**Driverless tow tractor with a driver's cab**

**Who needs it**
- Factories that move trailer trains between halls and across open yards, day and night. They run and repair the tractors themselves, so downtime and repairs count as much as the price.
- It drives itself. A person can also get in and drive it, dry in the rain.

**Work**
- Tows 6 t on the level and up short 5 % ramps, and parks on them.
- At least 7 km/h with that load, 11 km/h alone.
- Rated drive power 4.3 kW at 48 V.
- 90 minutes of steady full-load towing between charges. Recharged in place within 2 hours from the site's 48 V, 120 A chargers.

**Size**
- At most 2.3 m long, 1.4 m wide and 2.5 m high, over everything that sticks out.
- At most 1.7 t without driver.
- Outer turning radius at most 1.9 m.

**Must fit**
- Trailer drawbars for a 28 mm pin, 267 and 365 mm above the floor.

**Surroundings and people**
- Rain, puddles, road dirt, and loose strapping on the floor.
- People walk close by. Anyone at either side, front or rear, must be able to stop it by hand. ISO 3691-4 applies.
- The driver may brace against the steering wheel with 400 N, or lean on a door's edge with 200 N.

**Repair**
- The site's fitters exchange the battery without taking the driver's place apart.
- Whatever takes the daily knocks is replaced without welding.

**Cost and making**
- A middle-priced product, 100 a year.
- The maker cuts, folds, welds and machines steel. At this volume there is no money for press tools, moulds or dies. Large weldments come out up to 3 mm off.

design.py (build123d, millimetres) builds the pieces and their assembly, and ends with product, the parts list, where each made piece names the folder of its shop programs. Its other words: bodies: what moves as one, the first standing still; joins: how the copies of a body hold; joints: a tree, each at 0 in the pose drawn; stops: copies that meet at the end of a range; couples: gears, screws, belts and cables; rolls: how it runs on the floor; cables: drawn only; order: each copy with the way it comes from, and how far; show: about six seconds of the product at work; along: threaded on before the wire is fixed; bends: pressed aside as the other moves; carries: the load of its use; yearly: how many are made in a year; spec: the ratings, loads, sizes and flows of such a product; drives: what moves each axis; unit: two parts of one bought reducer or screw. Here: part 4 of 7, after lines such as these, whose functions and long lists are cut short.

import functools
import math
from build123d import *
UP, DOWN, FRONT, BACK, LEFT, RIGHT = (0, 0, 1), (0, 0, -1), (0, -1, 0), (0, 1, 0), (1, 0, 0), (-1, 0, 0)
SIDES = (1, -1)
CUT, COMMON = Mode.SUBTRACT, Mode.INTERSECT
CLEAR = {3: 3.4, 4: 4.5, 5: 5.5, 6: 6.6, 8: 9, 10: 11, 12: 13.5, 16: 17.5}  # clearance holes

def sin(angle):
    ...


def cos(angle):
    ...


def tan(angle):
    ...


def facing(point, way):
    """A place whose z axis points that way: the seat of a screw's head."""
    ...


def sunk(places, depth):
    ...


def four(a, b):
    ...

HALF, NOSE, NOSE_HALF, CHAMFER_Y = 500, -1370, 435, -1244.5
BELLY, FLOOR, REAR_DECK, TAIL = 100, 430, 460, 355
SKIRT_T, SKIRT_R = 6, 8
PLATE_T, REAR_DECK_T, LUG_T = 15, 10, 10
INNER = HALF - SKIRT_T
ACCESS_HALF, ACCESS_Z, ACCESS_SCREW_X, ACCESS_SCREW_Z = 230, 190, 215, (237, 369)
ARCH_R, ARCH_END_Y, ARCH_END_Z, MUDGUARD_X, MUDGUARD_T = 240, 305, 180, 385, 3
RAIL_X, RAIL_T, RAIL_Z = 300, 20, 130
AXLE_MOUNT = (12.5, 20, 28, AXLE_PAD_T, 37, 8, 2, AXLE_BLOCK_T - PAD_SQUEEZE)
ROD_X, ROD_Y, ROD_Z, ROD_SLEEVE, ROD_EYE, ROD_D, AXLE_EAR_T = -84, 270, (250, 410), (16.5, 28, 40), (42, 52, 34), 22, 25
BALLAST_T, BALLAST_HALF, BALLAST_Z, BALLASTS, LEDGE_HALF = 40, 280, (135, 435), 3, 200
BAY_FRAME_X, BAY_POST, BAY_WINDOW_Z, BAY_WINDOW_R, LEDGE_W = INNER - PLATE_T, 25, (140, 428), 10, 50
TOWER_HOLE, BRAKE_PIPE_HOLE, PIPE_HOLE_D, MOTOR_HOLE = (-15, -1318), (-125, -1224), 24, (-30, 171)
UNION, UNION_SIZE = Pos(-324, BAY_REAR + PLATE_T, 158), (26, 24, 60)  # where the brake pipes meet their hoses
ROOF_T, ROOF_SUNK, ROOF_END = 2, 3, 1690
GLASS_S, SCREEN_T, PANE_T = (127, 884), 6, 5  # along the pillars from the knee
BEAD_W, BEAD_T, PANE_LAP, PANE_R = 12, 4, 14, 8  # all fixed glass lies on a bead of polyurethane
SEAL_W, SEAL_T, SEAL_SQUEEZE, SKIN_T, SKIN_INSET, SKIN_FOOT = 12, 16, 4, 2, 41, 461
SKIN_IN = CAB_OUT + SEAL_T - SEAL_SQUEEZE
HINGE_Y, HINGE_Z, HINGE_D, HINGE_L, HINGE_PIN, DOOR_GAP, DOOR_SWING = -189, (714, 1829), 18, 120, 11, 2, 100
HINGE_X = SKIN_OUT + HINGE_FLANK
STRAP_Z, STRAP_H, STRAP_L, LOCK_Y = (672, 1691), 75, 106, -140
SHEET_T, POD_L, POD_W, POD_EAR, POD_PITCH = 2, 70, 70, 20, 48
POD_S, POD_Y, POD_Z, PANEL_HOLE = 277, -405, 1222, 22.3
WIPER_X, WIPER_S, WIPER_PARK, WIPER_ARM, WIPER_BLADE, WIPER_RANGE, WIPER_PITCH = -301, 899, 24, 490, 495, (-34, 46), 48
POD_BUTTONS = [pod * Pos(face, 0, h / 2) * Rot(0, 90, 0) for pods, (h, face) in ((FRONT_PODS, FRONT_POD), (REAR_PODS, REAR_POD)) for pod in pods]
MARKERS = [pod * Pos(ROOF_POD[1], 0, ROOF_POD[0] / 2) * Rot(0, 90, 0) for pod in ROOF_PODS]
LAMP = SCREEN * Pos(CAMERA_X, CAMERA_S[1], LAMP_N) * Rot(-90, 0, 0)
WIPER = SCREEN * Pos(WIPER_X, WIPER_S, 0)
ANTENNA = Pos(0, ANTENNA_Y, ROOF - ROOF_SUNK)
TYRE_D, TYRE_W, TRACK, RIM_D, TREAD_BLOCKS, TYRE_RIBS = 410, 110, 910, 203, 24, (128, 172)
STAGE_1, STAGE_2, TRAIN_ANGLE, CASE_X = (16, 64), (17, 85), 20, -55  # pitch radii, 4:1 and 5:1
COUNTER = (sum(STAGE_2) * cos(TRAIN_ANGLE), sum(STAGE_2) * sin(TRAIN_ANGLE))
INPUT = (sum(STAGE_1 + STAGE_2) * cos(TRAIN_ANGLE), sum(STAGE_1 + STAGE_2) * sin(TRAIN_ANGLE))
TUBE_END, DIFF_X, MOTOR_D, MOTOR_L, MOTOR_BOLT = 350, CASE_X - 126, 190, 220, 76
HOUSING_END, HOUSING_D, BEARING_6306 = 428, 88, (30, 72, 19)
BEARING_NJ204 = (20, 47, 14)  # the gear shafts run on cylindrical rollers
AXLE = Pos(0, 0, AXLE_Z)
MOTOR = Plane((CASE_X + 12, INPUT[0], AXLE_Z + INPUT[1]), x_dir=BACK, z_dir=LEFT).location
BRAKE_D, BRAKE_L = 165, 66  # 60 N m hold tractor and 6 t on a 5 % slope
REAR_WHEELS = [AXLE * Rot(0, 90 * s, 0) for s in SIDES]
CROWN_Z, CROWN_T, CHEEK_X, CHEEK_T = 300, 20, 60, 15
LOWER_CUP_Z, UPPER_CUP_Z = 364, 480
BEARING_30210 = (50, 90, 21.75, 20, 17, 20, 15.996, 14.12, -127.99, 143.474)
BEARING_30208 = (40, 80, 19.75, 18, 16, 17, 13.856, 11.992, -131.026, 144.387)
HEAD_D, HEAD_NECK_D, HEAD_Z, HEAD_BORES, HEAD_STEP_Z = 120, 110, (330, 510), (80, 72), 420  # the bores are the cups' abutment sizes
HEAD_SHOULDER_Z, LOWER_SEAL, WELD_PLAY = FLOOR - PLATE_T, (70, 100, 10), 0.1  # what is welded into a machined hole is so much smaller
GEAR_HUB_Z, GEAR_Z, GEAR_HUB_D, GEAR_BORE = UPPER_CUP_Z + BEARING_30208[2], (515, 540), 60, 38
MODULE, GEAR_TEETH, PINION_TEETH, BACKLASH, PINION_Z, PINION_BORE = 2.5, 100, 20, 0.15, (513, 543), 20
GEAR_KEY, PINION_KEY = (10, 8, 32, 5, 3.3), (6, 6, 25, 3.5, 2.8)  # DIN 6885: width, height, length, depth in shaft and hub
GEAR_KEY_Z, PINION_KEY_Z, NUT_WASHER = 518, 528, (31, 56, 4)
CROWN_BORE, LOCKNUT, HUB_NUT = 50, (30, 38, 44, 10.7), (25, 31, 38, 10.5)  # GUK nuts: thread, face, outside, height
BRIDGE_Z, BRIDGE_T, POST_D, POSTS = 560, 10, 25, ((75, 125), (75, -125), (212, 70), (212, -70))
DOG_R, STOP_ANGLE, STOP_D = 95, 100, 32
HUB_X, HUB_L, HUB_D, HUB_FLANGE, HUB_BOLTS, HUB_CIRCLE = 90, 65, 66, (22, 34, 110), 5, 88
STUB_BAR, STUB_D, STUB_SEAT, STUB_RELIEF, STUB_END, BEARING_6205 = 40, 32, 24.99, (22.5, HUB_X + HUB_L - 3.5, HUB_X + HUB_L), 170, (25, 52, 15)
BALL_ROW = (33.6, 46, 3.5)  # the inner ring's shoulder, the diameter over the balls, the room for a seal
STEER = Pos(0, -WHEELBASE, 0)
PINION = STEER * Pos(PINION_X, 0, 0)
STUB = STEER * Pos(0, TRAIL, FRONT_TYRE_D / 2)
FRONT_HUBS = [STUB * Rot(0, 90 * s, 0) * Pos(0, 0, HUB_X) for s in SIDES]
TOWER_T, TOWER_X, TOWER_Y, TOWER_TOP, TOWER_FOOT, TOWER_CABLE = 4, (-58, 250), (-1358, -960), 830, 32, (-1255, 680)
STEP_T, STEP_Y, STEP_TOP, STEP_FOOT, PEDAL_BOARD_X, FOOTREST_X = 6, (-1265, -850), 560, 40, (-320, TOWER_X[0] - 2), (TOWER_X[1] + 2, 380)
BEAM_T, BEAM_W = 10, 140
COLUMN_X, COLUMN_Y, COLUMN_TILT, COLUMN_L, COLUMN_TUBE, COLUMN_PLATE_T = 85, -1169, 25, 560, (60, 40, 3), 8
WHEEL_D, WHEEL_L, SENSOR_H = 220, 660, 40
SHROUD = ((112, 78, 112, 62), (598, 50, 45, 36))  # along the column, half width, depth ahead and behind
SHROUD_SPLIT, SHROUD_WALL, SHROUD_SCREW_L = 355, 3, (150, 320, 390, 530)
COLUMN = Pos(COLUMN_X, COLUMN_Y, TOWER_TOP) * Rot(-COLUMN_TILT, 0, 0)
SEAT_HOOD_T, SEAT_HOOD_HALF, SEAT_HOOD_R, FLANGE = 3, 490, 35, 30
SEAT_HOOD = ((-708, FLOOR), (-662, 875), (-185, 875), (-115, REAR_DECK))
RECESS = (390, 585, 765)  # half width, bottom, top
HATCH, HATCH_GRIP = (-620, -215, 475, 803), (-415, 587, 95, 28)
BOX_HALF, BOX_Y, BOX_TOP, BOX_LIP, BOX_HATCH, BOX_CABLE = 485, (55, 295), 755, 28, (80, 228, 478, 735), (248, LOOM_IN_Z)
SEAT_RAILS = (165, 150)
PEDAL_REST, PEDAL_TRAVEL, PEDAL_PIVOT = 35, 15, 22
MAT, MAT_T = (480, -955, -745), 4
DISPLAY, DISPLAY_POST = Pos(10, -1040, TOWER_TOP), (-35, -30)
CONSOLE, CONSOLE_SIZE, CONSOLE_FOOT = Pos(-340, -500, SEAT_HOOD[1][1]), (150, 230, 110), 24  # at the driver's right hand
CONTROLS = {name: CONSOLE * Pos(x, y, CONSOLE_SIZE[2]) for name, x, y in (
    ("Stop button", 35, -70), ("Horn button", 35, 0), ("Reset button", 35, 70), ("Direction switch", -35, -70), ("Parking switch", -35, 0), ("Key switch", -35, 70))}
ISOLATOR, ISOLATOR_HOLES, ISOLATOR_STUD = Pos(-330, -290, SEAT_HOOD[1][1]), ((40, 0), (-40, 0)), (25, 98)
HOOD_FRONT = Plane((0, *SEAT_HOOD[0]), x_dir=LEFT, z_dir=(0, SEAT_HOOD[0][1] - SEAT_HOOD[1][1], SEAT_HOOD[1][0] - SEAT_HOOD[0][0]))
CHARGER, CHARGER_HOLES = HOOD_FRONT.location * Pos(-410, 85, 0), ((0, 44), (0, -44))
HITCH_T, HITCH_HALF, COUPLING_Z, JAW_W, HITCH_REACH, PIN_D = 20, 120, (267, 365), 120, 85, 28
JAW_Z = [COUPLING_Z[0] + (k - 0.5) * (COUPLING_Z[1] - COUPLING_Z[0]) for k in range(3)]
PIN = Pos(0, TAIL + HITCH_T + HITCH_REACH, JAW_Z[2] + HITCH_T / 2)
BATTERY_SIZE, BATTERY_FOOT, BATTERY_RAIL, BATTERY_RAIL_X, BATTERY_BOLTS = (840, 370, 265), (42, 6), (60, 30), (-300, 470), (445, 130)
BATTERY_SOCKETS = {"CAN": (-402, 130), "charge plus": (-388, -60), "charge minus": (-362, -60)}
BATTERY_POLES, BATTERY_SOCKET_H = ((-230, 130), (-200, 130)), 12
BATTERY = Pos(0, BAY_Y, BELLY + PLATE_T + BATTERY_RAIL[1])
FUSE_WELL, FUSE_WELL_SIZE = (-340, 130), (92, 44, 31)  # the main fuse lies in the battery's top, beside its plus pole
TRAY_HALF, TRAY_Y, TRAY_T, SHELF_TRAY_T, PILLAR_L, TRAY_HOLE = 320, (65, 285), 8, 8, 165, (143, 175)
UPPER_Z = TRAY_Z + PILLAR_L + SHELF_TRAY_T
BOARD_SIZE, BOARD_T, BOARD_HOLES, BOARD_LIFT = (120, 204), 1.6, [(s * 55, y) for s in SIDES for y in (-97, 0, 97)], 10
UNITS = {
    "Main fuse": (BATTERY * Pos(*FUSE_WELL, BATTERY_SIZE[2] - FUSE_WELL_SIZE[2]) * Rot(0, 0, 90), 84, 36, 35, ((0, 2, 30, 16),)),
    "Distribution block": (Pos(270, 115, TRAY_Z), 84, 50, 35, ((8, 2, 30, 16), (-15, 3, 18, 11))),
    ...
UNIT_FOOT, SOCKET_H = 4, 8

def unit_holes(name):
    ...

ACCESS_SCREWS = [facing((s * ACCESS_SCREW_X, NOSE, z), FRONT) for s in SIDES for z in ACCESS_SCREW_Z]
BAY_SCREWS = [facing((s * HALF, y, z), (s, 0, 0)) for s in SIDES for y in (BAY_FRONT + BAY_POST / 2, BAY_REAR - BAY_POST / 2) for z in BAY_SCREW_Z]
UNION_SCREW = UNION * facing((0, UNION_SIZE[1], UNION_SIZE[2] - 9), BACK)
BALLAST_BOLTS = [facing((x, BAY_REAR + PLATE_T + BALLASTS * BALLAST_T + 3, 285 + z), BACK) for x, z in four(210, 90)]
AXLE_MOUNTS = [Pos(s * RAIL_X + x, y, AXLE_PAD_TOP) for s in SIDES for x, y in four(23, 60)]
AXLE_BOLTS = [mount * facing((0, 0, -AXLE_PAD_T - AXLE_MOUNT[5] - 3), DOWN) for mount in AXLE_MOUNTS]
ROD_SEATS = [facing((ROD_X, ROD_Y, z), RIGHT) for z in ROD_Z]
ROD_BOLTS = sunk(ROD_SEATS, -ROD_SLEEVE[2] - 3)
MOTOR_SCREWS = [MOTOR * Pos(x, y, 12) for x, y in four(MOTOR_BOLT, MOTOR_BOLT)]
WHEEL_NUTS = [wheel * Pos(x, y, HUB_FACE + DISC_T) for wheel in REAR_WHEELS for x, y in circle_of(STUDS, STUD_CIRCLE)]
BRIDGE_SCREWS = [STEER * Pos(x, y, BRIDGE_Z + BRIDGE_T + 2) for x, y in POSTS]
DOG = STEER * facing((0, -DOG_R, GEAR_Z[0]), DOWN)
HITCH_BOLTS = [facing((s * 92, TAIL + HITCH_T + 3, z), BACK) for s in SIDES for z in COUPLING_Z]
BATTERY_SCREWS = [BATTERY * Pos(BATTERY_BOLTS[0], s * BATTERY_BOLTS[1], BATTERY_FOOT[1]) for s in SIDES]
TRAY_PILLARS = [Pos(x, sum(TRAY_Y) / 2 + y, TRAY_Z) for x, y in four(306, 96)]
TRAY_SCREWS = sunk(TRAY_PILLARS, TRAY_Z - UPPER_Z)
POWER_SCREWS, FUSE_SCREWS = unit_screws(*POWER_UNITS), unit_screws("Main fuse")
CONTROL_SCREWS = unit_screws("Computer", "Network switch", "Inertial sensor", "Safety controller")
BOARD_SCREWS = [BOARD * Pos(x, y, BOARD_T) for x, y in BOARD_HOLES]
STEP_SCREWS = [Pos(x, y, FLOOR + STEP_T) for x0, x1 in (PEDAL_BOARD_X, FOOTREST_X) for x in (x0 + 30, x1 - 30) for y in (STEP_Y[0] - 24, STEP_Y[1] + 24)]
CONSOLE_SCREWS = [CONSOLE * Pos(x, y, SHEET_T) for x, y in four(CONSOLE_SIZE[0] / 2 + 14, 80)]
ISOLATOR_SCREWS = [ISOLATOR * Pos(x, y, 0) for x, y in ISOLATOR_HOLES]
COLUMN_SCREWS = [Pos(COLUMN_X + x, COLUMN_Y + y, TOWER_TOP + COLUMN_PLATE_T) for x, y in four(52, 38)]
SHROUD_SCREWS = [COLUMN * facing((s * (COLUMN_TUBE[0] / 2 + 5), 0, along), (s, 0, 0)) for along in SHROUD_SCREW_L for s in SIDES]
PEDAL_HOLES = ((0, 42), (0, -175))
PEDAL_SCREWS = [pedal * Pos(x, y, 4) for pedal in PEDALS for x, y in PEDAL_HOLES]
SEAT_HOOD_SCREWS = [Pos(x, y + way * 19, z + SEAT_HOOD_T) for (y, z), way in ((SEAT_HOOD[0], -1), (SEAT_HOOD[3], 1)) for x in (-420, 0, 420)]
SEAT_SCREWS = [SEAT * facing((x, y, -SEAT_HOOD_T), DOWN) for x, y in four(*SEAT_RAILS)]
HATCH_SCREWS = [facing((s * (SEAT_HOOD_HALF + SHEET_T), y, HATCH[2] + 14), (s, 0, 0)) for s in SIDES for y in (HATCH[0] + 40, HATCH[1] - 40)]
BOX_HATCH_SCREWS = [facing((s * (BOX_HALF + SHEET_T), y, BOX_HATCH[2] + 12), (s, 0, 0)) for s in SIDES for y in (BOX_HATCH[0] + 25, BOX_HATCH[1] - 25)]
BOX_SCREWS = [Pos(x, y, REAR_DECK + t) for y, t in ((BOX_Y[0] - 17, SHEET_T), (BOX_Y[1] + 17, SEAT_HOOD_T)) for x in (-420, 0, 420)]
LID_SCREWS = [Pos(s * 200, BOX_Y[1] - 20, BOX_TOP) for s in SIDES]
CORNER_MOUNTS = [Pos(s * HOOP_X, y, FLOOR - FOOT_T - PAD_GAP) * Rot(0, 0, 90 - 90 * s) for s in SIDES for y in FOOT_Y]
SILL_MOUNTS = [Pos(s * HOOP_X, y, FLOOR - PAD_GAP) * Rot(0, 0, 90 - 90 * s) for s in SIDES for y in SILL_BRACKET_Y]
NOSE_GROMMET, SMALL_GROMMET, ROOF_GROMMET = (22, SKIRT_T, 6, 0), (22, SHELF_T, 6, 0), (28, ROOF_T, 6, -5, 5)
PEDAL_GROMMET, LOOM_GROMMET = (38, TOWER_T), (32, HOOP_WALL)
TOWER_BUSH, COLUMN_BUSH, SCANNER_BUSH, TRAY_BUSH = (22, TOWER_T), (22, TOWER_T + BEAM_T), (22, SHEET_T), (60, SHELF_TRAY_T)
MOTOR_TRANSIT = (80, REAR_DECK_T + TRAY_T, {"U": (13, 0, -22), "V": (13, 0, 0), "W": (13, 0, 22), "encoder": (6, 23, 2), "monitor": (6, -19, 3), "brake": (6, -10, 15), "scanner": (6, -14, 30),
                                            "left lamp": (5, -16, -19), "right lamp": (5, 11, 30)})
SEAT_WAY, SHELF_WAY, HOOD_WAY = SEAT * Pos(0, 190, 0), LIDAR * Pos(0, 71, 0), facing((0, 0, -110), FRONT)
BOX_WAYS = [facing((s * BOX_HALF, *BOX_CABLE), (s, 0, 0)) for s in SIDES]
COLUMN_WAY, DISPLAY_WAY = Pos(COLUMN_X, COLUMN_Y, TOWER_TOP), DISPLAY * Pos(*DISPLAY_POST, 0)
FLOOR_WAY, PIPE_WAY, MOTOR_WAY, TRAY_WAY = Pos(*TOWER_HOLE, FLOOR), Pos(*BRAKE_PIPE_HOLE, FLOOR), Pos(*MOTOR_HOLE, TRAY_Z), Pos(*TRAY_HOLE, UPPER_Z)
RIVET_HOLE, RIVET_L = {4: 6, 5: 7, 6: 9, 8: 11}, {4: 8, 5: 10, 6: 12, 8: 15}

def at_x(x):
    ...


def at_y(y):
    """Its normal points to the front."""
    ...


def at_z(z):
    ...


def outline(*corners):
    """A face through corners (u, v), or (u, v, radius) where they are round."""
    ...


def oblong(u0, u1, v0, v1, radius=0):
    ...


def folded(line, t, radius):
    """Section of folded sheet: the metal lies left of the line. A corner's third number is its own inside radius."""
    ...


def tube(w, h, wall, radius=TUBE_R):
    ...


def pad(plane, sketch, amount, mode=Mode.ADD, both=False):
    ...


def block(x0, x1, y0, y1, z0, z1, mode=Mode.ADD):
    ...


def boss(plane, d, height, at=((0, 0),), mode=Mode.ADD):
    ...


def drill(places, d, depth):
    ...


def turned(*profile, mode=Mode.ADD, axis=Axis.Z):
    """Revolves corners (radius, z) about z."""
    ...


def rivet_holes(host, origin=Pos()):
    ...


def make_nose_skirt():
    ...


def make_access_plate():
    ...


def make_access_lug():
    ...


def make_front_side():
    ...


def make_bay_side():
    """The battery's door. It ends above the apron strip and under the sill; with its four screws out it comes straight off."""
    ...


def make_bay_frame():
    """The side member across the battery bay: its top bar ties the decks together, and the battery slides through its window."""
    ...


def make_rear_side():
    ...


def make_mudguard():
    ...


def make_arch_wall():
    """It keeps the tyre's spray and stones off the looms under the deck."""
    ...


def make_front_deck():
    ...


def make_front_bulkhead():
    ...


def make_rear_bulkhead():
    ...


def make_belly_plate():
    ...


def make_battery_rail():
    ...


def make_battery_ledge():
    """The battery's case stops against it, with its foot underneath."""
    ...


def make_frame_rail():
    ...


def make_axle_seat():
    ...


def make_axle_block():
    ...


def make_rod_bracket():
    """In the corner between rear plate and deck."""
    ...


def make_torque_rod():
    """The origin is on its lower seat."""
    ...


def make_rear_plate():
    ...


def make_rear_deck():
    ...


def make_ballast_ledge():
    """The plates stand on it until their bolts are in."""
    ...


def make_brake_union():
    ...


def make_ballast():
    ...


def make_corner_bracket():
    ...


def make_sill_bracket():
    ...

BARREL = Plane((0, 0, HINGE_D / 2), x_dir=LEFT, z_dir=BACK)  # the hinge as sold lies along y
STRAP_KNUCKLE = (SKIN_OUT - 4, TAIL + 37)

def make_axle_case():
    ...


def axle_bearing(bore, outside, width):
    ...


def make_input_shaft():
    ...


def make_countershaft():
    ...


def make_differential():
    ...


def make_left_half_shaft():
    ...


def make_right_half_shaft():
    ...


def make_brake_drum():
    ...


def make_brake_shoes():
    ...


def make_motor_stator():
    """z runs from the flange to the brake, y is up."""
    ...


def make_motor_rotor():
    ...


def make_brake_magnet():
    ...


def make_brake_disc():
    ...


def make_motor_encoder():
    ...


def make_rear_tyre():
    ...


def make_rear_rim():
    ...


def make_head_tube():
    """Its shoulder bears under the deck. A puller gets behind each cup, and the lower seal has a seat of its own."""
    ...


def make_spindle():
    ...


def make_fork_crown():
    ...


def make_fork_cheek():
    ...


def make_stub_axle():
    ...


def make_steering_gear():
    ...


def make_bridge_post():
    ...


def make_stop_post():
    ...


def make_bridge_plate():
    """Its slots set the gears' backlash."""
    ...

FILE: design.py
def step(x0, x1):
    """A folded step beside the tower, with a wall on its outer side."""
    t, (y0, y1) = STEP_T, STEP_Y
    a, b = (x0 + 2 * t, x1) if x1 < 0 else (x0, x1 - 2 * t)
    wall = [(x1, STEP_TOP), (x0, STEP_TOP), (x0, FLOOR + 1)] if x1 < 0 else [(x1, FLOOR + 1), (x1, STEP_TOP), (x0, STEP_TOP)]
    with BuildPart() as board:
        pad(at_x(a), folded([(y1 + STEP_FOOT, FLOOR + t), (y1, FLOOR + t), (y1, STEP_TOP), (y0, STEP_TOP), (y0, FLOOR + t), (y0 - STEP_FOOT, FLOOR + t)], t, t), b - a)
        pad(at_y(y1 - 2 * t), folded(wall, t, t), y1 - y0 - 4 * t)
        drill(STEP_SCREWS, CLEAR[8], t)
    return board.part


def make_pedal_board():
    with BuildPart() as board:
        add(step(*PEDAL_BOARD_X))
        drill(PEDAL_SCREWS, 6, 12)
        drill([Pos(*BRAKE_PIPE_HOLE, STEP_TOP)], PIPE_HOLE_D, STEP_T)
    return board.part


def make_footrest():
    return step(*FOOTREST_X)

def make_console():
    t, (w, length, h) = SHEET_T, CONSOLE_SIZE
    side = [(w / 2 + CONSOLE_FOOT, t), (w / 2, t), (w / 2, h)]
    with BuildPart() as box:
        pad(at_y(0), folded(side + [(-x, z) for x, z in side[::-1]], t, t), length / 2 - 2 * t, both=True)
        pad(at_x(0), folded([(length / 2, 1), (length / 2, h), (-length / 2, h), (-length / 2, 1)], t, t), w / 2 - 2 * t, both=True)
        drill([CONSOLE.inverse() * screw for screw in CONSOLE_SCREWS], CLEAR[5], t)
        drill([CONSOLE.inverse() * control for control in CONTROLS.values()], PANEL_HOLE, t)
    return box.part


def make_isolator():
    with BuildPart() as isolator:
        pad(at_z(-SEAT_HOOD_T), oblong(-50, 50, -32, 32, 6), -85)
        boss(at_z(-ISOLATOR_STUD[1]), 16, 12, [(s * ISOLATOR_STUD[0], 0) for s in SIDES])
        turned((0, -SEAT_HOOD_T), (8, -SEAT_HOOD_T), (8, 30), (24, 36), (24, 52, 10), (0, 52))
        boss(at_z(-SEAT_HOOD_T - 14), 6, 14, ISOLATOR_HOLES, CUT)
    return isolator.part


def make_charging_socket():
    with BuildPart() as socket:
        pad(Plane.XY, oblong(-36, 36, -54, 54, 10), 4)
        turned((0, -40), (28, -40), (28, 4), (32, 4), (32, 18, 4), (0, 18))
        boss(Plane.XY, CLEAR[5], 4, CHARGER_HOLES, CUT)
    return socket.part


def make_tower_beam():
    """Under the tower's top; it takes the driver's pull on the wheel to the side walls."""
    inset = 2 * TOWER_T + 1
    with BuildPart() as beam:
        pad(at_z(TOWER_TOP - TOWER_T), oblong(TOWER_X[0] + inset, TOWER_X[1] - inset, COLUMN_Y - BEAM_W / 2, COLUMN_Y + BEAM_W / 2, 5), -BEAM_T)
        drill(COLUMN_SCREWS, 8, 30)
        drill([COLUMN_WAY], *COLUMN_BUSH)
    return beam.part


def make_column_foot():
    with BuildPart() as foot:
        pad(Plane.XY, oblong(-66, 66, -52, 52, 8), COLUMN_PLATE_T)
        boss(Plane.XY, CLEAR[8], COLUMN_PLATE_T, four(52, 38), CUT)
        boss(Plane.XY, 24, COLUMN_PLATE_T, mode=CUT)
    return foot.part


def make_column_tube():
    with BuildPart() as column:
        pad(at_z(-30), tube(*COLUMN_TUBE), COLUMN_L + 30)
        split(bisect_by=Plane(COLUMN.inverse() * Pos(0, 0, TOWER_TOP + COLUMN_PLATE_T)))
        rivet_holes("Column tube-1", COLUMN)
    return column.part


def make_column_cap():
    with BuildPart() as cap:
        pad(Plane.XY, oblong(-29, 29, -28, 28, 8), COLUMN_PLATE_T)
        boss(Plane.XY, 5, COLUMN_PLATE_T, [(20, 0), (-20, 0)], CUT)
        boss(Plane.XY, 18, COLUMN_PLATE_T, mode=CUT)
    return cap.part


def shroud_section(along, inset=0):
    (l0, *low), (l1, *high) = SHROUD
    w, ahead, behind = (a + (b - a) * (along - l0) / (l1 - l0) - inset for a, b in zip(low, high))
    r = 12 - inset
    return at_z(along) * outline((16 - w, -ahead, r), (w - 16, -ahead, r), (w, 0, 40), (w - 6, behind, r), (6 - w, behind, r), (-w, 0, 40))


def teardrop(d):
    with BuildSketch() as sketch:
        Circle(d / 2)
        Rectangle(d / 2, d / 2, rotation=-45, align=Align.MIN)
    return sketch.sketch


@functools.cache
def shroud():
    (l0, _, a0, _), (l1, _, a1, _) = SHROUD
    face = Plane((0, -a0, l0), x_dir=LEFT, z_dir=(0, l0 - l1, a0 - a1))
    shield = ((0, 268, 3), (34, 385, 3), (0, 352, 14), (-34, 385, 3))
    with BuildPart() as room:
        loft([shroud_section(l0, SHROUD_WALL), shroud_section(l1 - SHROUD_WALL, SHROUD_WALL)], ruled=True)
        pad(Plane(face.origin, x_dir=face.y_dir, z_dir=LEFT), outline((258, 0), (404, 0), (390, -12), (258, -12)), 40, CUT, both=True)  # behind the shield
        for along in SHROUD_SCREW_L:  # each boss runs out into the wall toward the printer's bed, and needs no support
            way, x = 1 if along > SHROUD_SPLIT else -1, COLUMN_TUBE[0] / 2 + 0.15
            for s in SIDES:
                pad(at_y(0), outline((s * x, along + 9 * way), (s * x, along - 11 * way), (s * (x + 60), along - 11 * way), (s * (x + 60), along + 69 * way)), 9, CUT, both=True)
    with BuildPart() as skin:
        loft([shroud_section(l0), shroud_section(l1)], ruled=True)
        add(room.part, mode=CUT)
        pad(face, outline(*shield), 9, CUT, both=True)
        boss(at_z(l1 - 10), 60, 20, mode=CUT)
        heads = [COLUMN.inverse() * screw for screw in SHROUD_SCREWS]
        for head in heads:  # the holes are pointed away from the printer's bed
            plane = Plane(head.position, x_dir=DOWN if head.position.Z > SHROUD_SPLIT else UP, z_dir=Plane(head).z_dir)
            pad(plane, teardrop(CLEAR[5]), -6, CUT)
            pad(plane, teardrop(11), 60, CUT)
    return skin.part


def make_lower_shroud():
    with BuildPart() as half:
        add(shroud())
        split(bisect_by=at_z(SHROUD_SPLIT - 0.3), keep=Keep.BOTTOM)
    return half.part


def make_upper_shroud():
    with BuildPart() as half:
        add(shroud())
        split(bisect_by=at_z(SHROUD_SPLIT + 0.3))
    return half.part


def make_wheel_sensor():
    with BuildPart() as body:
        boss(Plane.XY, 58, SENSOR_H)
        boss(at_z(8), 18.06, SENSOR_H, mode=CUT)
        boss(at_z(14), 24, 8, mode=CUT)
        boss(Plane.XY, CLEAR[5], 10, [(20, 0), (-20, 0)], CUT)
        boss(at_z(10), 10, SENSOR_H, [(20, 0), (-20, 0)], CUT)
    return body.part


def make_wheel_shaft():
    with BuildPart() as shaft:
        boss(at_z(8.1), 18, SENSOR_H - 6.1)
        boss(at_z(14.1), 23, 7.8)
        block(-6, 6, -6, 6, SENSOR_H + 2, SENSOR_H + 23.5)
        boss(at_z(SENSOR_H + 4), 8, 20, mode=CUT)
    return shaft.part


def make_steering_wheel():
    hub, top = SENSOR_H + 2, WHEEL_L - COLUMN_L - COLUMN_PLATE_T
    with BuildPart() as wheel:
        with Locations((0, 0, top)):
            Torus(WHEEL_D / 2 - 11, 11)
        turned((0, hub), (28, hub), (34, hub + 20), (32, hub + 40, 6), (0, hub + 40))
        for angle in (20, 160, 90):
            pad(Plane.XZ.rotated((0, 0, angle)), outline((20, hub + 14), (WHEEL_D / 2 - 12, top - 6), (WHEEL_D / 2 - 14, top + 3), (20, hub + 28)), 6, both=True)
        block(-6.05, 6.05, -6.05, 6.05, hub, hub + 22, CUT)
        boss(at_z(hub + 22), 26, 30, mode=CUT)
    return wheel.part


def make_display():
    x, y = DISPLAY_POST
    with BuildPart() as display:
        pad(Plane.XY, oblong(-55, 55, -45, 30, 6), 4)
        block(x - 18, x + 18, y - 15, y + 15, 0, 70)
        pad(Plane((x - 77, y, 72), x_dir=LEFT, z_dir=(0, cos(25), sin(25))), oblong(-95, 95, -60, 60, 8), 15, both=True)
        boss(Plane.XY, CLEAR[5], 4, [(45, 20), (-45, 20)], CUT)
    return display.part


def treadle_plane(angle):
    return Plane(Pos(0, 0, PEDAL_PIVOT) * Rot(-angle, 0, 0))


def pedal_base(cylinder):
    with BuildPart() as base:
        block(-10, 10, -125, -105, 0, 90)  # stops for the treadle, down and up
        pad(treadle_plane(PEDAL_REST - PEDAL_TRAVEL).offset(-3), oblong(-20, 20, -200, -50), 80, CUT)
        block(-10, 10, 12, 24, 0, 14)
        pad(treadle_plane(PEDAL_REST).offset(-3), oblong(-20, 20, 0, 40), 30, CUT)
        pad(Plane.XY, oblong(-35, 35, -270 if cylinder else -210, 52, 6), 4)
        for x in (-31, 25):
            pad(at_x(x), outline((-18, 0), (18, 0), (12, PEDAL_PIVOT + 12, 9), (-12, PEDAL_PIVOT + 12, 9)), 6)
        boss(at_x(-31), 8, 62, [(0, PEDAL_PIVOT)])
        if cylinder:
            boss(at_y(-190), 30, 80, [(0, 18)])
            boss(at_z(30), 40, 50, [(0, -235)])
        else:
            block(-18, 18, -210, -188, 0, 30)
        boss(Plane.XY, CLEAR[6], 4, PEDAL_HOLES, CUT)
    return base.part


def make_brake_pedal_base():
    return pedal_base(True)


def make_accelerator_base():
    return pedal_base(False)


def make_treadle():
    plane = treadle_plane(PEDAL_REST)
    with BuildPart() as treadle:
        pad(plane, outline((-24.7, 24), (-24.7, -28), (-34, -40), (-34, -170, 10), (34, -170, 10), (34, -40), (24.7, -28), (24.7, 24)), 3, both=True)
        boss(at_x(-24.7), 18, 49.4, [(0, PEDAL_PIVOT)])
        boss(at_x(-25), 8.1, 50, [(0, PEDAL_PIVOT)], CUT)
    return treadle.part


def make_floor_mat():
    half, y0, y1 = MAT
    steps = [(x0 - 4, x1 + 4, y0 - 20, STEP_Y[1] + STEP_FOOT + 4) for x0, x1 in (PEDAL_BOARD_X, FOOTREST_X)]
    dots = [(x, y) for x in range(30 - half, half, 50) for y in range(y0 + 30, y1, 50)]
    with BuildPart() as mat:
        with BuildSketch(at_z(FLOOR)):
            add(oblong(-half, half, y0, y1, 15))
            for sizes in steps:
                add(oblong(*sizes, 5), mode=CUT)
            with Locations(*[(x, y) for x, y in dots if not any(a - 15 < x < b + 15 and y < end + 15 for a, b, _, end in steps)]):
                Circle(7, mode=CUT)
        extrude(amount=MAT_T)
    return mat.part


def recess_line(out):
    half, low, high = RECESS[0] + out, RECESS[1] - FLOOR - out, RECESS[2] - FLOOR + out
    return outline((-half, low, 12), (half, low, 12), (half - 28, high, 12), (28 - half, high, 12))


def make_seat_hood():
    t = SEAT_HOOD_T
    (y0, z0), front, rear, (y1, z1) = SEAT_HOOD
    with BuildPart() as hood:
        pad(at_x(0), folded([(y1 + FLANGE, z1 + t), (y1, z1 + t), (*rear, SEAT_HOOD_R - t), (*front, SEAT_HOOD_R - t), (y0 + t * (front[0] - y0) / (front[1] - z0), z0 + t), (y0 - FLANGE, z0 + t)], t, t),
            SEAT_HOOD_HALF - t, both=True)
        pad(HOOD_FRONT, recess_line(0), 10, CUT, both=True)
        drill(SEAT_HOOD_SCREWS, CLEAR[6], t)
        drill(SEAT_SCREWS, CLEAR[8], t)
        drill([SEAT_WAY], *SMALL_GROMMET[:2])
        drill([CONSOLE], *LOOM_GROMMET)  # console, isolator and charging socket
        drill([ISOLATOR], 52, t)
        drill(ISOLATOR_SCREWS, CLEAR[6], t)
        drill([CHARGER], 58, t)
        rivet_holes("Seat hood-1")
    return hood.part


def make_recess_panel():
    with BuildPart() as panel:
        pad(HOOD_FRONT.offset(-SEAT_HOOD_T), recess_line(12), -SHEET_T)
    return panel.part


def make_seat_hood_side():
    """Its foot clears the bay frame and the rear deck."""
    (y0, z0), front, rear, (y1, z1) = SEAT_HOOD
    x, toe = SEAT_HOOD_HALF - SEAT_HOOD_T, y0 + (front[0] - y0) * (z1 + 2 - z0) / (front[1] - z0)
    with BuildPart() as side:
        pad(at_x(x), outline((toe, z1 + 2), (y1, z1 + 2), (*rear, SEAT_HOOD_R), (*front, SEAT_HOOD_R)), SEAT_HOOD_T)
        pad(at_x(x), oblong(HATCH[0] + 15, HATCH[1] - 15, HATCH[2] + 30, HATCH[3] - 15, 15), SEAT_HOOD_T, CUT)
        rivet_holes("Seat hood side-1")
    return side.part


def make_battery_hatch():
    with BuildPart() as hatch:
        with BuildSketch(at_x(SEAT_HOOD_HALF)):
            add(oblong(*HATCH, 20))
            with Locations(HATCH_GRIP[:2]):
                SlotOverall(*HATCH_GRIP[2:], mode=CUT)
        extrude(amount=SHEET_T)
        drill(HATCH_SCREWS[:2], CLEAR[5], SHEET_T)
    return hatch.part


def make_rear_box():
    """Top and front; it lifts off the back and sides, which stay with the looms."""
    t, (y0, y1) = SHEET_T, BOX_Y
    with BuildPart() as box:
        pad(at_x(0), folded([(y1, BOX_TOP - BOX_LIP), (y1, BOX_TOP), (y0, BOX_TOP), (y0, REAR_DECK + t), (y0 - BOX_LIP, REAR_DECK + t)], t, t), BOX_HALF - SEAT_HOOD_T - 1, both=True)
        with BuildSketch(at_z(BOX_TOP)):
            with Locations(*[(s * 410, (y0 + y1) / 2) for s in SIDES]):
                SlotOverall(90, 24, 90)  # grips
        extrude(amount=-t, mode=CUT)
        drill(BOX_SCREWS[:3], CLEAR[6], t)
        drill(LID_SCREWS, CLEAR[5], t)
    return box.part


def make_rear_box_back():
    t, y, top = SEAT_HOOD_T, BOX_Y[1] - SHEET_T - 1, BOX_TOP - SHEET_T
    with BuildPart() as back:
        pad(at_x(0), folded([(y + BOX_LIP + t, REAR_DECK + t), (y, REAR_DECK + t), (y, top), (y - BOX_LIP, top)], t, t), BOX_HALF - SEAT_HOOD_T, both=True)
        with BuildSketch(at_y(y)):
            with Locations((0, (REAR_DECK + BOX_TOP) / 2 - 10)):
                with GridLocations(30, 130, 20, 2):
                    SlotOverall(70, 8, 90)  # vents
        extrude(amount=t, mode=CUT)
        drill(BOX_SCREWS[3:], CLEAR[6], t)
        rivet_holes("Rear box back-1")
    return back.part


def make_rear_box_side():
    x = BOX_HALF - SEAT_HOOD_T
    with BuildPart() as side:
        pad(at_x(x), outline((BOX_Y[0], REAR_DECK + 1), (BOX_Y[1], REAR_DECK + 1), (BOX_Y[1], BOX_TOP, 4), (BOX_Y[0], BOX_TOP, 4)), SEAT_HOOD_T)
        pad(at_x(x), oblong(BOX_HATCH[0] + 12, BOX_HATCH[1] - 12, BOX_HATCH[2] + 26, BOX_HATCH[3] - 12, 10), SEAT_HOOD_T, CUT)
        drill(BOX_WAYS[:1], *LOOM_GROMMET)
        rivet_holes("Rear box side-1")
    return side.part


def make_box_hatch():
    with BuildPart() as hatch:
        pad(at_x(BOX_HALF), oblong(*BOX_HATCH, 8), SHEET_T)
        drill(BOX_HATCH_SCREWS[:2], CLEAR[5], SHEET_T)
    return hatch.part


def make_seat_base():
    x, y = SEAT_RAILS
    with BuildPart() as base:
        for s in SIDES:
            block(s * x - 16, s * x + 16, -190, 190, 0, 36)
            pad(at_x(s * 215 - 3), outline((120, 36), (240, 36), (262, 170, 14), (215, 170, 14)), 6)
        pad(at_z(36), oblong(-212, 212, -230, 240, 20), 14)
        boss(Plane.XY, 8, 18, four(x, y), CUT)
    return base.part


def make_seat_cushion():
    with BuildPart() as cushion:
        pad(at_z(50), oblong(-210, 210, -255, 168, 60), 95)
        fillet(cushion.edges().group_by(Axis.Z)[-1], 35)
    return cushion.part


def make_seat_back():
    plane = Plane((0, 262, 110), x_dir=LEFT, z_dir=(0, -cos(7), sin(7)))
    with BuildPart() as back:
        pad(plane, outline((-212, 0, 30), (212, 0, 30), (212, 358, 75), (-212, 358, 75)), 90)
        fillet(back.edges().filter_by(lambda e: plane.to_local_coords(e.center()).Z > 89), 28)
        pad(plane.offset(78), outline((-150, 30, 15), (150, 30, 15), (135, 290, 35), (-135, 290, 35)), 20, CUT)
        for height in (110, 200):
            pad(plane.offset(74), oblong(-130, 130, height - 3, height + 3), 10, CUT)  # seams
    return back.part


# ---------------------------------------------------------------- hitch, battery and electrics
def make_hitch_plate():
    with BuildPart() as plate:
        pad(at_y(TAIL + HITCH_T), oblong(-HITCH_HALF, HITCH_HALF, JAW_Z[0] - 28, JAW_Z[2] + 28, 12), HITCH_T)
        drill(HITCH_BOLTS, CLEAR[16], 30)
    return plate.part


def make_hitch_jaw():
    with BuildPart() as jaw:
        pad(Plane.XY, outline((-JAW_W / 2, -HITCH_REACH), (JAW_W / 2, -HITCH_REACH), (42, 46, 36), (-42, 46, 36)), HITCH_T / 2, both=True)
        drill([Pos(0, 0, HITCH_T / 2)], PIN_D + 1, HITCH_T)
    return jaw.part


PIN_L = JAW_Z[2] - JAW_Z[0] + HITCH_T + 34
PIN_NOSE, CLIP_WIRE, CLIP_HOLE, CLIP_TRAVEL = (20, 20, 32), 3.5, 4, 90  # the nose's diameter and length, and where its cone ends
CLIP = PIN * Pos(0, 0, 11 - PIN_L)
PIN_HEAD = (40, 12, 20, 50)  # collar's diameter and height, neck's diameter, top of the knob


def make_hitch_pin():
    (collar, high, neck, top), (nose, plain, cone) = PIN_HEAD, PIN_NOSE
    with BuildPart() as pin:
        turned((0, -PIN_L), (nose / 2 - 2, -PIN_L), (nose / 2, 2 - PIN_L), (nose / 2, plain - PIN_L), (PIN_D / 2, cone - PIN_L),
               (PIN_D / 2, 0), (collar / 2, 0), (collar / 2, high), (neck / 2, high), (neck / 2, top - high),
               (collar / 2, top - high), (collar / 2, top - 2), (collar / 2 - 2, top), (0, top))
        drill([PIN.inverse() * CLIP * facing((nose, 0, 0), LEFT)], CLIP_HOLE, 2 * nose)
    return pin.part


def make_hitch_clip():
    """Its straight leg goes through the pin, the other springs round it."""
    with BuildPart() as clip:
        with BuildLine() as path:
            FilletPolyline((28, 0), (-44, 0), (-44, 20), (-28, 20), (-13.5, 4.5), (-5, 12), (5, 12), (13.5, 4.5), (26, 14), radius=5)
        with BuildSketch(at_x(28)):
            Circle(CLIP_WIRE / 2)
        sweep(path=path.wire())
    return clip.part


def make_battery():
    (w, d, h), (toe, t) = BATTERY_SIZE, BATTERY_FOOT
    (x0, y), (x1, _) = BATTERY_POLES
    with BuildPart() as battery:
        pad(Plane.XY, oblong(-w / 2, w / 2, -d / 2, d / 2, 6), h)
        pad(Plane.XY, oblong(-w / 2 - toe, w / 2 + toe, 20 - d / 2, d / 2 - 20, 6), t)
        pad(at_y(0), oblong(-w / 2 - toe, w / 2 + toe, h - 70, h - 10, 18), 4, both=True)
        boss(at_y(4), 26, 8, [(s * (w + toe - 4) / 2, h - 40) for s in SIDES], CUT)  # eyes to pull and lift it by
        block(x0 - 20, x1 + 20, y - 20, y + 20, h, h + BATTERY_SOCKET_H)  # power socket
        boss(at_z(h), 20, BATTERY_SOCKET_H, BATTERY_SOCKETS.values())
        with Locations((*FUSE_WELL, h)):
            Box(*FUSE_WELL_SIZE, align=(Align.CENTER, Align.CENTER, Align.MAX), mode=CUT)
        drill([BATTERY.inverse() * screw for screw in sunk(FUSE_SCREWS, UNIT_FOOT)], 5, 10)
        drill([BATTERY.inverse() * screw for screw in BATTERY_SCREWS], CLEAR[10], t)
    return battery.part


def make_power_tray():
    with BuildPart() as tray:
        pad(at_z(REAR_DECK), oblong(-TRAY_HALF, TRAY_HALF, *TRAY_Y, 8), TRAY_T)
        drill(TRAY_PILLARS, CLEAR[8], TRAY_T)
        drill(POWER_SCREWS, 5, 12)
        drill([MOTOR_WAY], *MOTOR_TRANSIT[:2])
    return tray.part


def make_control_tray():
    with BuildPart() as tray:
        pad(at_z(UPPER_Z - SHELF_TRAY_T), oblong(-TRAY_HALF, TRAY_HALF, *TRAY_Y, 8), SHELF_TRAY_T)
        drill(TRAY_SCREWS, CLEAR[8], SHELF_TRAY_T)
        drill(CONTROL_SCREWS, 5, 12)
        drill(BOARD_SCREWS, 3, 20)
        drill([TRAY_WAY], *TRAY_BUSH)
    return tray.part


def make_tray_pillar():
    with BuildPart() as pillar:
        pad(Plane.XY, hexagon(13), PILLAR_L)
        boss(at_z(-14), 8, 14)
        boss(at_z(PILLAR_L - 16), 8, 16, mode=CUT)
    return pillar.part


def make_relay_board():
    with BuildPart() as board:
        pad(Plane.XY, oblong(-BOARD_SIZE[0] / 2, BOARD_SIZE[0] / 2, -BOARD_SIZE[1] / 2, BOARD_SIZE[1] / 2), BOARD_T)
        boss(Plane.XY, 3.2, BOARD_T, BOARD_HOLES, CUT)
    return board.part


def socket_rows(name):
    return [[(x, (k - (count - 1) / 2) * pitch) for k in range(count)] for x, count, pitch, _ in UNITS[name][4]]


def make_unit(name):
    """A bought electrical unit: foot plate, case and keyed sockets."""
    _, length, width, height, rows = UNITS[name]
    with BuildPart() as unit:
        pad(Plane.XY, oblong(-width / 2, width / 2, 14 - length / 2, length / 2 - 14, 4), height)
        chamfer(unit.edges().group_by(Axis.Z)[-1], 2)
        pad(Plane.XY, oblong(-width / 2, width / 2, -length / 2, length / 2, 4), UNIT_FOOT)
        for row, (*_, d) in zip(socket_rows(name), rows):
            boss(at_z(height), d, SOCKET_H, row)
        boss(Plane.XY, CLEAR[5], UNIT_FOOT, unit_holes(name), CUT)
    return unit.part


# ---------------------------------------------------------------- standard parts
def hexagon(across):
    with BuildSketch() as sketch:
        RegularPolygon(across / 2, 6, major_radius=False)
    return sketch.sketch


def shank(d, length):
    turned((0, -length), (d / 2 - 0.5, -length), (d / 2, 0.5 - length), (d / 2, 0), (0, 0))


@functools.cache
def cap_screw(d, length):
    head, key = {3: (5.5, 2.5), 4: (7, 3), 5: (8.5, 4), 6: (10, 5), 8: (13, 6), 10: (16, 8)}[d]
    with BuildPart() as screw:
        shank(d, length)
        turned((0, 0), (head / 2, 0), (head / 2, 0.9 * d), (0.45 * head, d), (0, d))
        pad(at_z(0.45 * d), hexagon(key), d, CUT)
    return screw.part


@functools.cache
def button_screw(d, length):
    head, key = {3: (5.7, 2), 4: (7.6, 2.5), 5: (9.5, 3), 6: (10.5, 4), 8: (14, 5)}[d]
    high = 0.55 * d
    with BuildPart() as screw:
        shank(d, length)
        turned((0, 0), (head / 2, 0), (head / 2, 0.4 * high, 0.2 * high), (0.22 * head, high), (0, high))
        pad(at_z(0.4 * high), hexagon(key), d, CUT)
    return screw.part


ACROSS = {6: 10, 10: 16, 12: 18, 16: 24}


@functools.cache
def hex_bolt(d, length):
    with BuildPart() as bolt:
        shank(d, length)
        pad(Plane.XY, hexagon(ACROSS[d]), {10: 6.4, 12: 7.5, 16: 10}[d])
    return bolt.part


@functools.cache
def nut(d, height):
    with BuildPart() as part:
        pad(Plane.XY, hexagon(ACROSS[d]), height)
        boss(Plane.XY, d, height, mode=CUT)
    return part.part


def set_screw(d, length):
    with BuildPart() as screw:
        shank(d, length)
        pad(Plane.XY, hexagon(d / 2), -length / 2, CUT)
    return screw.part


@functools.cache
def rivet_nut(d, wall):
    """As set, with its collar upset behind the wall. Its small head sinks into the wall's face and is left off"""
    r, length = RIVET_HOLE[d] / 2, RIVET_L[d]
    with BuildPart() as part:
        turned((d / 2, 0), (r, 0), (r, -wall), (r + 1.2, -wall), (r + 1.2, -wall - 1.4, 0.6), (r, -wall - 1.4), (r, -length), (d / 2, -length))
    return part.part


@functools.cache
def grommet(hole, wall, lips=2):
    """It stands on the wall's outer face; a bush has only the inner lip."""
    bore, lip, top = hole / 2 - 2, hole / 2 + hole // 14, 2 * (lips - 1)
    with BuildPart() as part:
        turned((bore, -wall - 2), (lip, -wall - 2, 0.8), (lip, -wall), (hole / 2, -wall), (hole / 2, 0), *[(lip, 0), (lip, top, 0.8)] * (lips - 1), (bore, top))
    return part.part


@functools.cache
def slit_grommet(hole, wall, bore, *places):
    with BuildPart() as part:
        add(grommet(hole, wall))
        boss(at_z(-wall - 2), hole - 2, wall + 4)
        boss(at_z(-wall - 2), bore, wall + 4, [(x, 0) for x in places], CUT)
    return part.part


def transit(hole, wall, lanes):
    """Its lip lies under the deck; its halves close round the cables, and its inserts are chosen to fit them."""
    with BuildPart() as part:
        add(grommet(hole, wall, 1))
        boss(at_z(-wall - 2), hole - 2, wall + 2)
        for d, x, y in lanes.values():
            boss(at_z(-wall - 2), d, wall + 2, [(x, y)], CUT)
    return part.part


@functools.cache
def mount_sleeve(bore, sleeve, hole, wall, flange, high, squeeze, gap):
    """A mount's origin is on the wall, on the pad's side."""
    with BuildPart() as part:
        turned((bore / 2, -wall - high), (sleeve / 2, -wall - high), (sleeve / 2, gap - 1), (sleeve / 2 - 1, gap), (bore / 2, gap))
    return part.part


@functools.cache
def mount_rubber(bore, sleeve, hole, wall, flange, high, squeeze, gap):
    """Its flange is drawn at its free height."""
    with BuildPart() as part:
        turned((sleeve / 2, -wall - high), (flange / 2, -wall - high), (flange / 2, squeeze - wall), (hole / 2, squeeze - wall), (hole / 2, -0.5), (hole / 2 - 0.5, 0), (sleeve / 2, 0))
    return part.part


def ring(bore, outside, height):
    with BuildPart() as part:
        boss(Plane.XY, outside, height)
        boss(Plane.XY, bore, height, mode=CUT)
    return part.part


@functools.cache
def locknut(d, face, outside, high):
    with BuildPart() as part:
        turned((d / 2, 0), (face / 2, 0), (outside / 2, 2), (outside / 2, high - 3), (face / 2, high - 3), (face / 2, high, 1), (d / 2, high))
        with PolarLocations(outside / 2, 4):
            Box(4, 5, 20, mode=CUT)
    return part.part


def key(w, h, length, *_):
    with BuildPart() as part:
        with BuildSketch():
            SlotOverall(length, w)
        extrude(amount=h)
        chamfer(part.faces().filter_by(Axis.Z).edges(), w / 20)
    return part.part


def shaft_seal(d, outside, w):
    r, h = d / 2, (outside - d) / 2
    case = [(0.93, 0), (1, 0.1), (1, 0.9), (0.93, 1), (0.76, 1), (0.72, 0.95), (0.72, 0.28)]
    lip = [(0.3, 0.28), (0.25, 0.42), (0.4, 0.6), (0.4, 0.88), (0.3, 0.95), (0.23, 0.95), (0, 0.72), (0.205, 0.28), (0.22, 0)]
    with BuildPart() as seal:
        turned(*[(r + a * h, b * w) for a, b in case], *[(r + a * w, b * w) for a, b in lip])
    return seal.part


def bearing_cup(bore, outside, width, cone, cup, count, angle, lean, apex, reach):
    with BuildPart() as part:
        turned((0.04 - apex * tan(angle), 0), (outside / 2, 0, 1.5), (outside / 2, cup), (0.04 + (cup - apex) * tan(angle), cup))
    return part.part


def bearing_cone(bore, outside, width, cone, cup, count, angle, lean, apex, reach):
    taper, long, roller = angle - lean, 0.68 * cone, 9.4
    low, high = width - 0.87 * cone, width - 0.19 * cone
    r_low, r_high = ((z - apex) * tan(lean - taper) + 0.05 for z in (low, high))
    with BuildPart() as part:
        with Locations(*[Rot(0, 0, 360 * k / count) * Pos(0, 0, apex) * Rot(0, lean, 0) * Pos(0, 0, reach) for k in range(count)]):
            Cone((reach - long / 2) * tan(taper), (reach + long / 2) * tan(taper), long)
        turned((bore / 2, width - cone), (r_low + 0.12 * roller, width - cone), (r_low + 0.12 * roller, low), (r_low, low), (r_high, high),
               (r_high + 0.35 * roller, high), (r_high + 0.35 * roller, width), (bore / 2, width, 1.5))
    return part.part


def make_wheel_bearing_inner():
    """Its row of balls is drawn as a band"""
    (bore, _, width), (shoulder, balls, rim) = BEARING_6205, BALL_ROW
    with BuildPart() as inner:
        add(ring(bore, shoulder, width))
        with Locations((0, 0, rim)):
            add(ring(bore, balls, width - 2 * rim))
    return inner.part


def make_wheel_bearing_outer():
    """With its two seals, whose lips run on the inner ring."""
    (_, outside, width), (shoulder, balls, rim), play = BEARING_6205, BALL_ROW, 0.05
    with BuildPart() as outer:
        add(ring(shoulder + 2 * play, outside, width))
        boss(at_z(rim - play), balls + 2 * play, width - 2 * (rim - play), mode=CUT)
    return outer.part


# ---------------------------------------------------------------- assembly
def both(x):
    """A flat piece drawn about x on the left, and its copy on the right."""
    return [Pos(), Pos(-2 * x, 0, 0)]


def flipped(x, y, z):
    return [Pos(x, y, z), Pos(-x, y, z) * Rot(0, 180, 0)]


SIDE_X, SKIN_X, PANE_X = HALF - SKIRT_T / 2, SKIN_IN + SKIN_T / 2, SKIN_IN - BEAD_T - PANE_T / 2
BEAD_X = SKIN_IN - BEAD_T / 2
PIN_HALVES, SOCKET_HALVES = ([Pos(s * HINGE_X, HINGE_Y, z) * Rot(0, 0, turn) * BARREL.location.inverse() for s, turn in zip(SIDES, turns) for z in HINGE_Z] for turns in ((90, 0), (180, 270)))
STRAPS = [flipped(*STRAP_KNUCKLE, z)[k] for k in (0, 1) for z in STRAP_Z]
WIPER_PARKED = WIPER * Rot(0, 0, WIPER_PARK)
PINION_TURNED = PINION * Rot(0, 0, 180 / PINION_TEETH)
LOWER_BEARING, UPPER_BEARING = STEER * Pos(0, 0, LOWER_CUP_Z) * Rot(180, 0, 0), STEER * Pos(0, 0, UPPER_CUP_Z)
WHEEL_BEARINGS = [hub * Pos(0, 0, z) for hub in FRONT_HUBS for z in (0, HUB_L - BEARING_6205[2])]
ALONG_X = Rot(0, 90, 0)
PANEL_NUTS = sunk([*POD_BUTTONS, *MARKERS, *CONTROLS.values()], SHEET_T)
LAMP_NUT = LAMP * facing((0, 0, -SHEET_T), DOWN)
ANTENNA_NUT = ANTENNA * facing((0, 0, -ROOF_T), DOWN)

if __name__ == "__main__":
    make = functools.cache(lambda maker, *sizes: maker(*sizes))
    assembly = Compound(children=[
        Location() * make_belly_plate(),  # Belly plate-1
        Location() * make_front_bulkhead(),  # Front bulkhead-1
        Location() * make_rear_bulkhead(),  # Rear bulkhead-1
        Location() * make_front_deck(),  # Front deck-1
        Location() * make_rear_deck(),  # Rear deck-1
        Location() * make_nose_skirt(),  # Nose skirt-1
        Location() * make_rear_plate(),  # Rear plate-1
        *[p * make(make_front_side) for p in both(SIDE_X)],  # Front side
        *[p * make(make_bay_side) for p in both(SIDE_X)],  # Bay side
        *[p * make(make_rear_side) for p in both(SIDE_X)],  # Rear side
        *[p * make(make_mudguard) for p in both((MUDGUARD_X + INNER) / 2)],  # Mudguard
        *[p * make(make_arch_wall) for p in both(MUDGUARD_X - MUDGUARD_T / 2)],  # Arch wall

        *[p * make(make_frame_rail) for p in both(RAIL_X)],  # Frame rail
        *[p * make(make_axle_seat) for p in both(RAIL_X)],  # Axle seat
        *[p * make(make_access_lug) for p in both(ACCESS_SCREW_X)],  # Access lug
        *[BATTERY * Pos(0, s * BATTERY_BOLTS[1], 0) * make(make_battery_rail) for s in SIDES],  # Battery rail
        Location() * make_battery_ledge(),  # Battery ledge-1
        Location() * make_ballast_ledge(),  # Ballast ledge-1
        *[p * make(make_bay_frame) for p in both(BAY_FRAME_X + PLATE_T / 2)],  # Bay frame
        Location() * make_rod_bracket(),  # Rod bracket-1
        *[p * button_screw(6, 16) for p in BAY_SCREWS],  # Bay screw
        UNION * make_brake_union(),  # Brake union-1
        UNION_SCREW * cap_screw(6, 35),  # Union screw-1
        *[p * make(make_corner_bracket) for p in CORNER_MOUNTS],  # Corner bracket
        *[p * make(make_sill_bracket) for p in SILL_MOUNTS],  # Sill bracket
        Location() * make_access_plate(),  # Access plate-1
        *[p * button_screw(8, 16) for p in ACCESS_SCREWS],  # Access screw
        *[Pos(0, k * BALLAST_T, 0) * make(make_ballast) for k in range(BALLASTS)],  # Ballast plate
        *[p * ring(17, 30, 3) for p in sunk(BALLAST_BOLTS, 3)],  # Ballast washer
        *[p * hex_bolt(16, 140) for p in BALLAST_BOLTS],  # Ballast bolt

        *[p * make(make_axle_block) for p in both(RAIL_X)],  # Axle block
        AXLE * make_axle_case(),  # Axle case-1
        AXLE * Pos(0, *INPUT) * make_input_shaft(),  # Input shaft-1
        AXLE * Pos(0, *COUNTER) * make_countershaft(),  # Countershaft-1
        AXLE * make_differential(),  # Differential-1
        *[AXLE * Pos(CASE_X + x, *shaft) * ALONG_X * make(axle_bearing, *BEARING_NJ204) for shaft in (INPUT, COUNTER) for x in (-104, -20)],  # Gear shaft bearing
        *[AXLE * Pos(CASE_X + x, 0, 0) * ALONG_X * make(axle_bearing, 45, 75, 16) for x in (-179, -20)],  # Differential bearing
        *[p * Pos(0, 0, HOUSING_END - BEARING_6306[2]) * make(axle_bearing, *BEARING_6306) for p in REAR_WHEELS],  # Half shaft bearing
        REAR_WHEELS[0] * make_left_half_shaft(),  # Left half shaft-1
        REAR_WHEELS[1] * make_right_half_shaft(),  # Right half shaft-1
        *[p * make(make_brake_drum) for p in REAR_WHEELS],  # Brake drum
        *[p * Rot(0, 0, 90 * s) * make(make_brake_shoes) for p, s in zip(REAR_WHEELS, SIDES)],  # Brake shoes
        MOTOR * make_motor_stator(),  # Motor stator-1
        MOTOR * make_motor_rotor(),  # Motor rotor-1
        MOTOR * Pos(0, 0, MOTOR_L) * make_brake_magnet(),  # Brake magnet-1
        MOTOR * Pos(0, 0, MOTOR_L) * make_brake_disc(),  # Brake disc-1
        MOTOR * Pos(0, 0, MOTOR_L + BRAKE_L) * make_motor_encoder(),  # Motor encoder-1
        *[p * cap_screw(10, 25) for p in MOTOR_SCREWS],  # Motor screw
        *[p * mount_sleeve(*AXLE_MOUNT) for p in AXLE_MOUNTS],  # Axle sleeve
        *[p * mount_rubber(*AXLE_MOUNT) for p in AXLE_MOUNTS],  # Rebound washer
        *[p * ring(13, 37, 3) for p in sunk(AXLE_BOLTS, 3)],  # Axle washer
        *[p * hex_bolt(12, 60) for p in AXLE_BOLTS],  # Axle bolt
        Pos(ROD_X, ROD_Y, ROD_Z[0]) * make_torque_rod(),  # Torque rod-1
        *[p * ring(ROD_SLEEVE[1], ROD_EYE[0], ROD_EYE[2]) for p in sunk(ROD_SEATS, (ROD_EYE[2] - ROD_SLEEVE[2]) / 2)],  # Rod bush
        *[p * ring(*ROD_SLEEVE) for p in ROD_SEATS],  # Rod sleeve
        *[p * ring(17, 30, 3) for p in sunk(ROD_BOLTS, 3)],  # Rod washer
        *[p * hex_bolt(16, 65) for p in ROD_BOLTS],  # Rod bolt
        *[p * Pos(0, 0, TRACK / 2) * make(make_rear_rim) for p in REAR_WHEELS],  # Rear rim
        *[p * Pos(0, 0, TRACK / 2) * make(make_rear_tyre) for p in REAR_WHEELS],  # Rear tyre
        *[p * nut(12, 10.8) for p in WHEEL_NUTS],  # Wheel nut

        STEER * make_head_tube(),  # Head tube-1
        *[STEER * Pos(x, y, FLOOR) * make(make_bridge_post) for x, y in POSTS],  # Bridge post
        *[STEER * Rot(0, 0, s * STOP_ANGLE) * Pos(0, -DOG_R, FLOOR) * make(make_stop_post) for s in SIDES],  # Stop post
        LOWER_BEARING * bearing_cup(*BEARING_30210),  # Lower cup-1
        LOWER_BEARING * bearing_cone(*BEARING_30210),  # Lower cone-1
        UPPER_BEARING * bearing_cup(*BEARING_30208),  # Upper cup-1
        UPPER_BEARING * bearing_cone(*BEARING_30208),  # Upper cone-1
        STEER * Pos(0, 0, HEAD_Z[0]) * shaft_seal(*LOWER_SEAL),  # Lower seal-1
        STEER * Pos(0, 0, HEAD_Z[1]) * Rot(180, 0, 0) * shaft_seal(60, 80, 8),  # Upper seal-1
        STEER * make_spindle(),  # Spindle-1
        STEER * make_fork_crown(),  # Fork crown-1
        *[STEER * p * make(make_fork_cheek) for p in both(CHEEK_X - CHEEK_T / 2)],  # Fork cheek
        STUB * ALONG_X * make_stub_axle(),  # Stub axle-1
        *[STEER * Rot(0, 0, 90 - 90 * s) * Pos(GEAR_BORE / 2 - GEAR_KEY[3], 0, GEAR_KEY_Z) * ALONG_X * key(*GEAR_KEY) for s in SIDES],  # Gear key
        STEER * make_steering_gear(),  # Steering gear-1
        DOG * cap_screw(10, 20),  # Stop dog-1
        STEER * Pos(0, 0, GEAR_Z[1]) * ring(*NUT_WASHER),  # Locknut washer-1
        STEER * Pos(0, 0, GEAR_Z[1] + NUT_WASHER[2]) * locknut(*LOCKNUT),  # Locknut-1
        STEER * make_bridge_plate(),  # Bridge plate-1
        *[p * ring(10.5, 20, 2) for p in sunk(BRIDGE_SCREWS, 2)],  # Bridge washer
        *[p * cap_screw(10, 30) for p in BRIDGE_SCREWS],  # Bridge screw
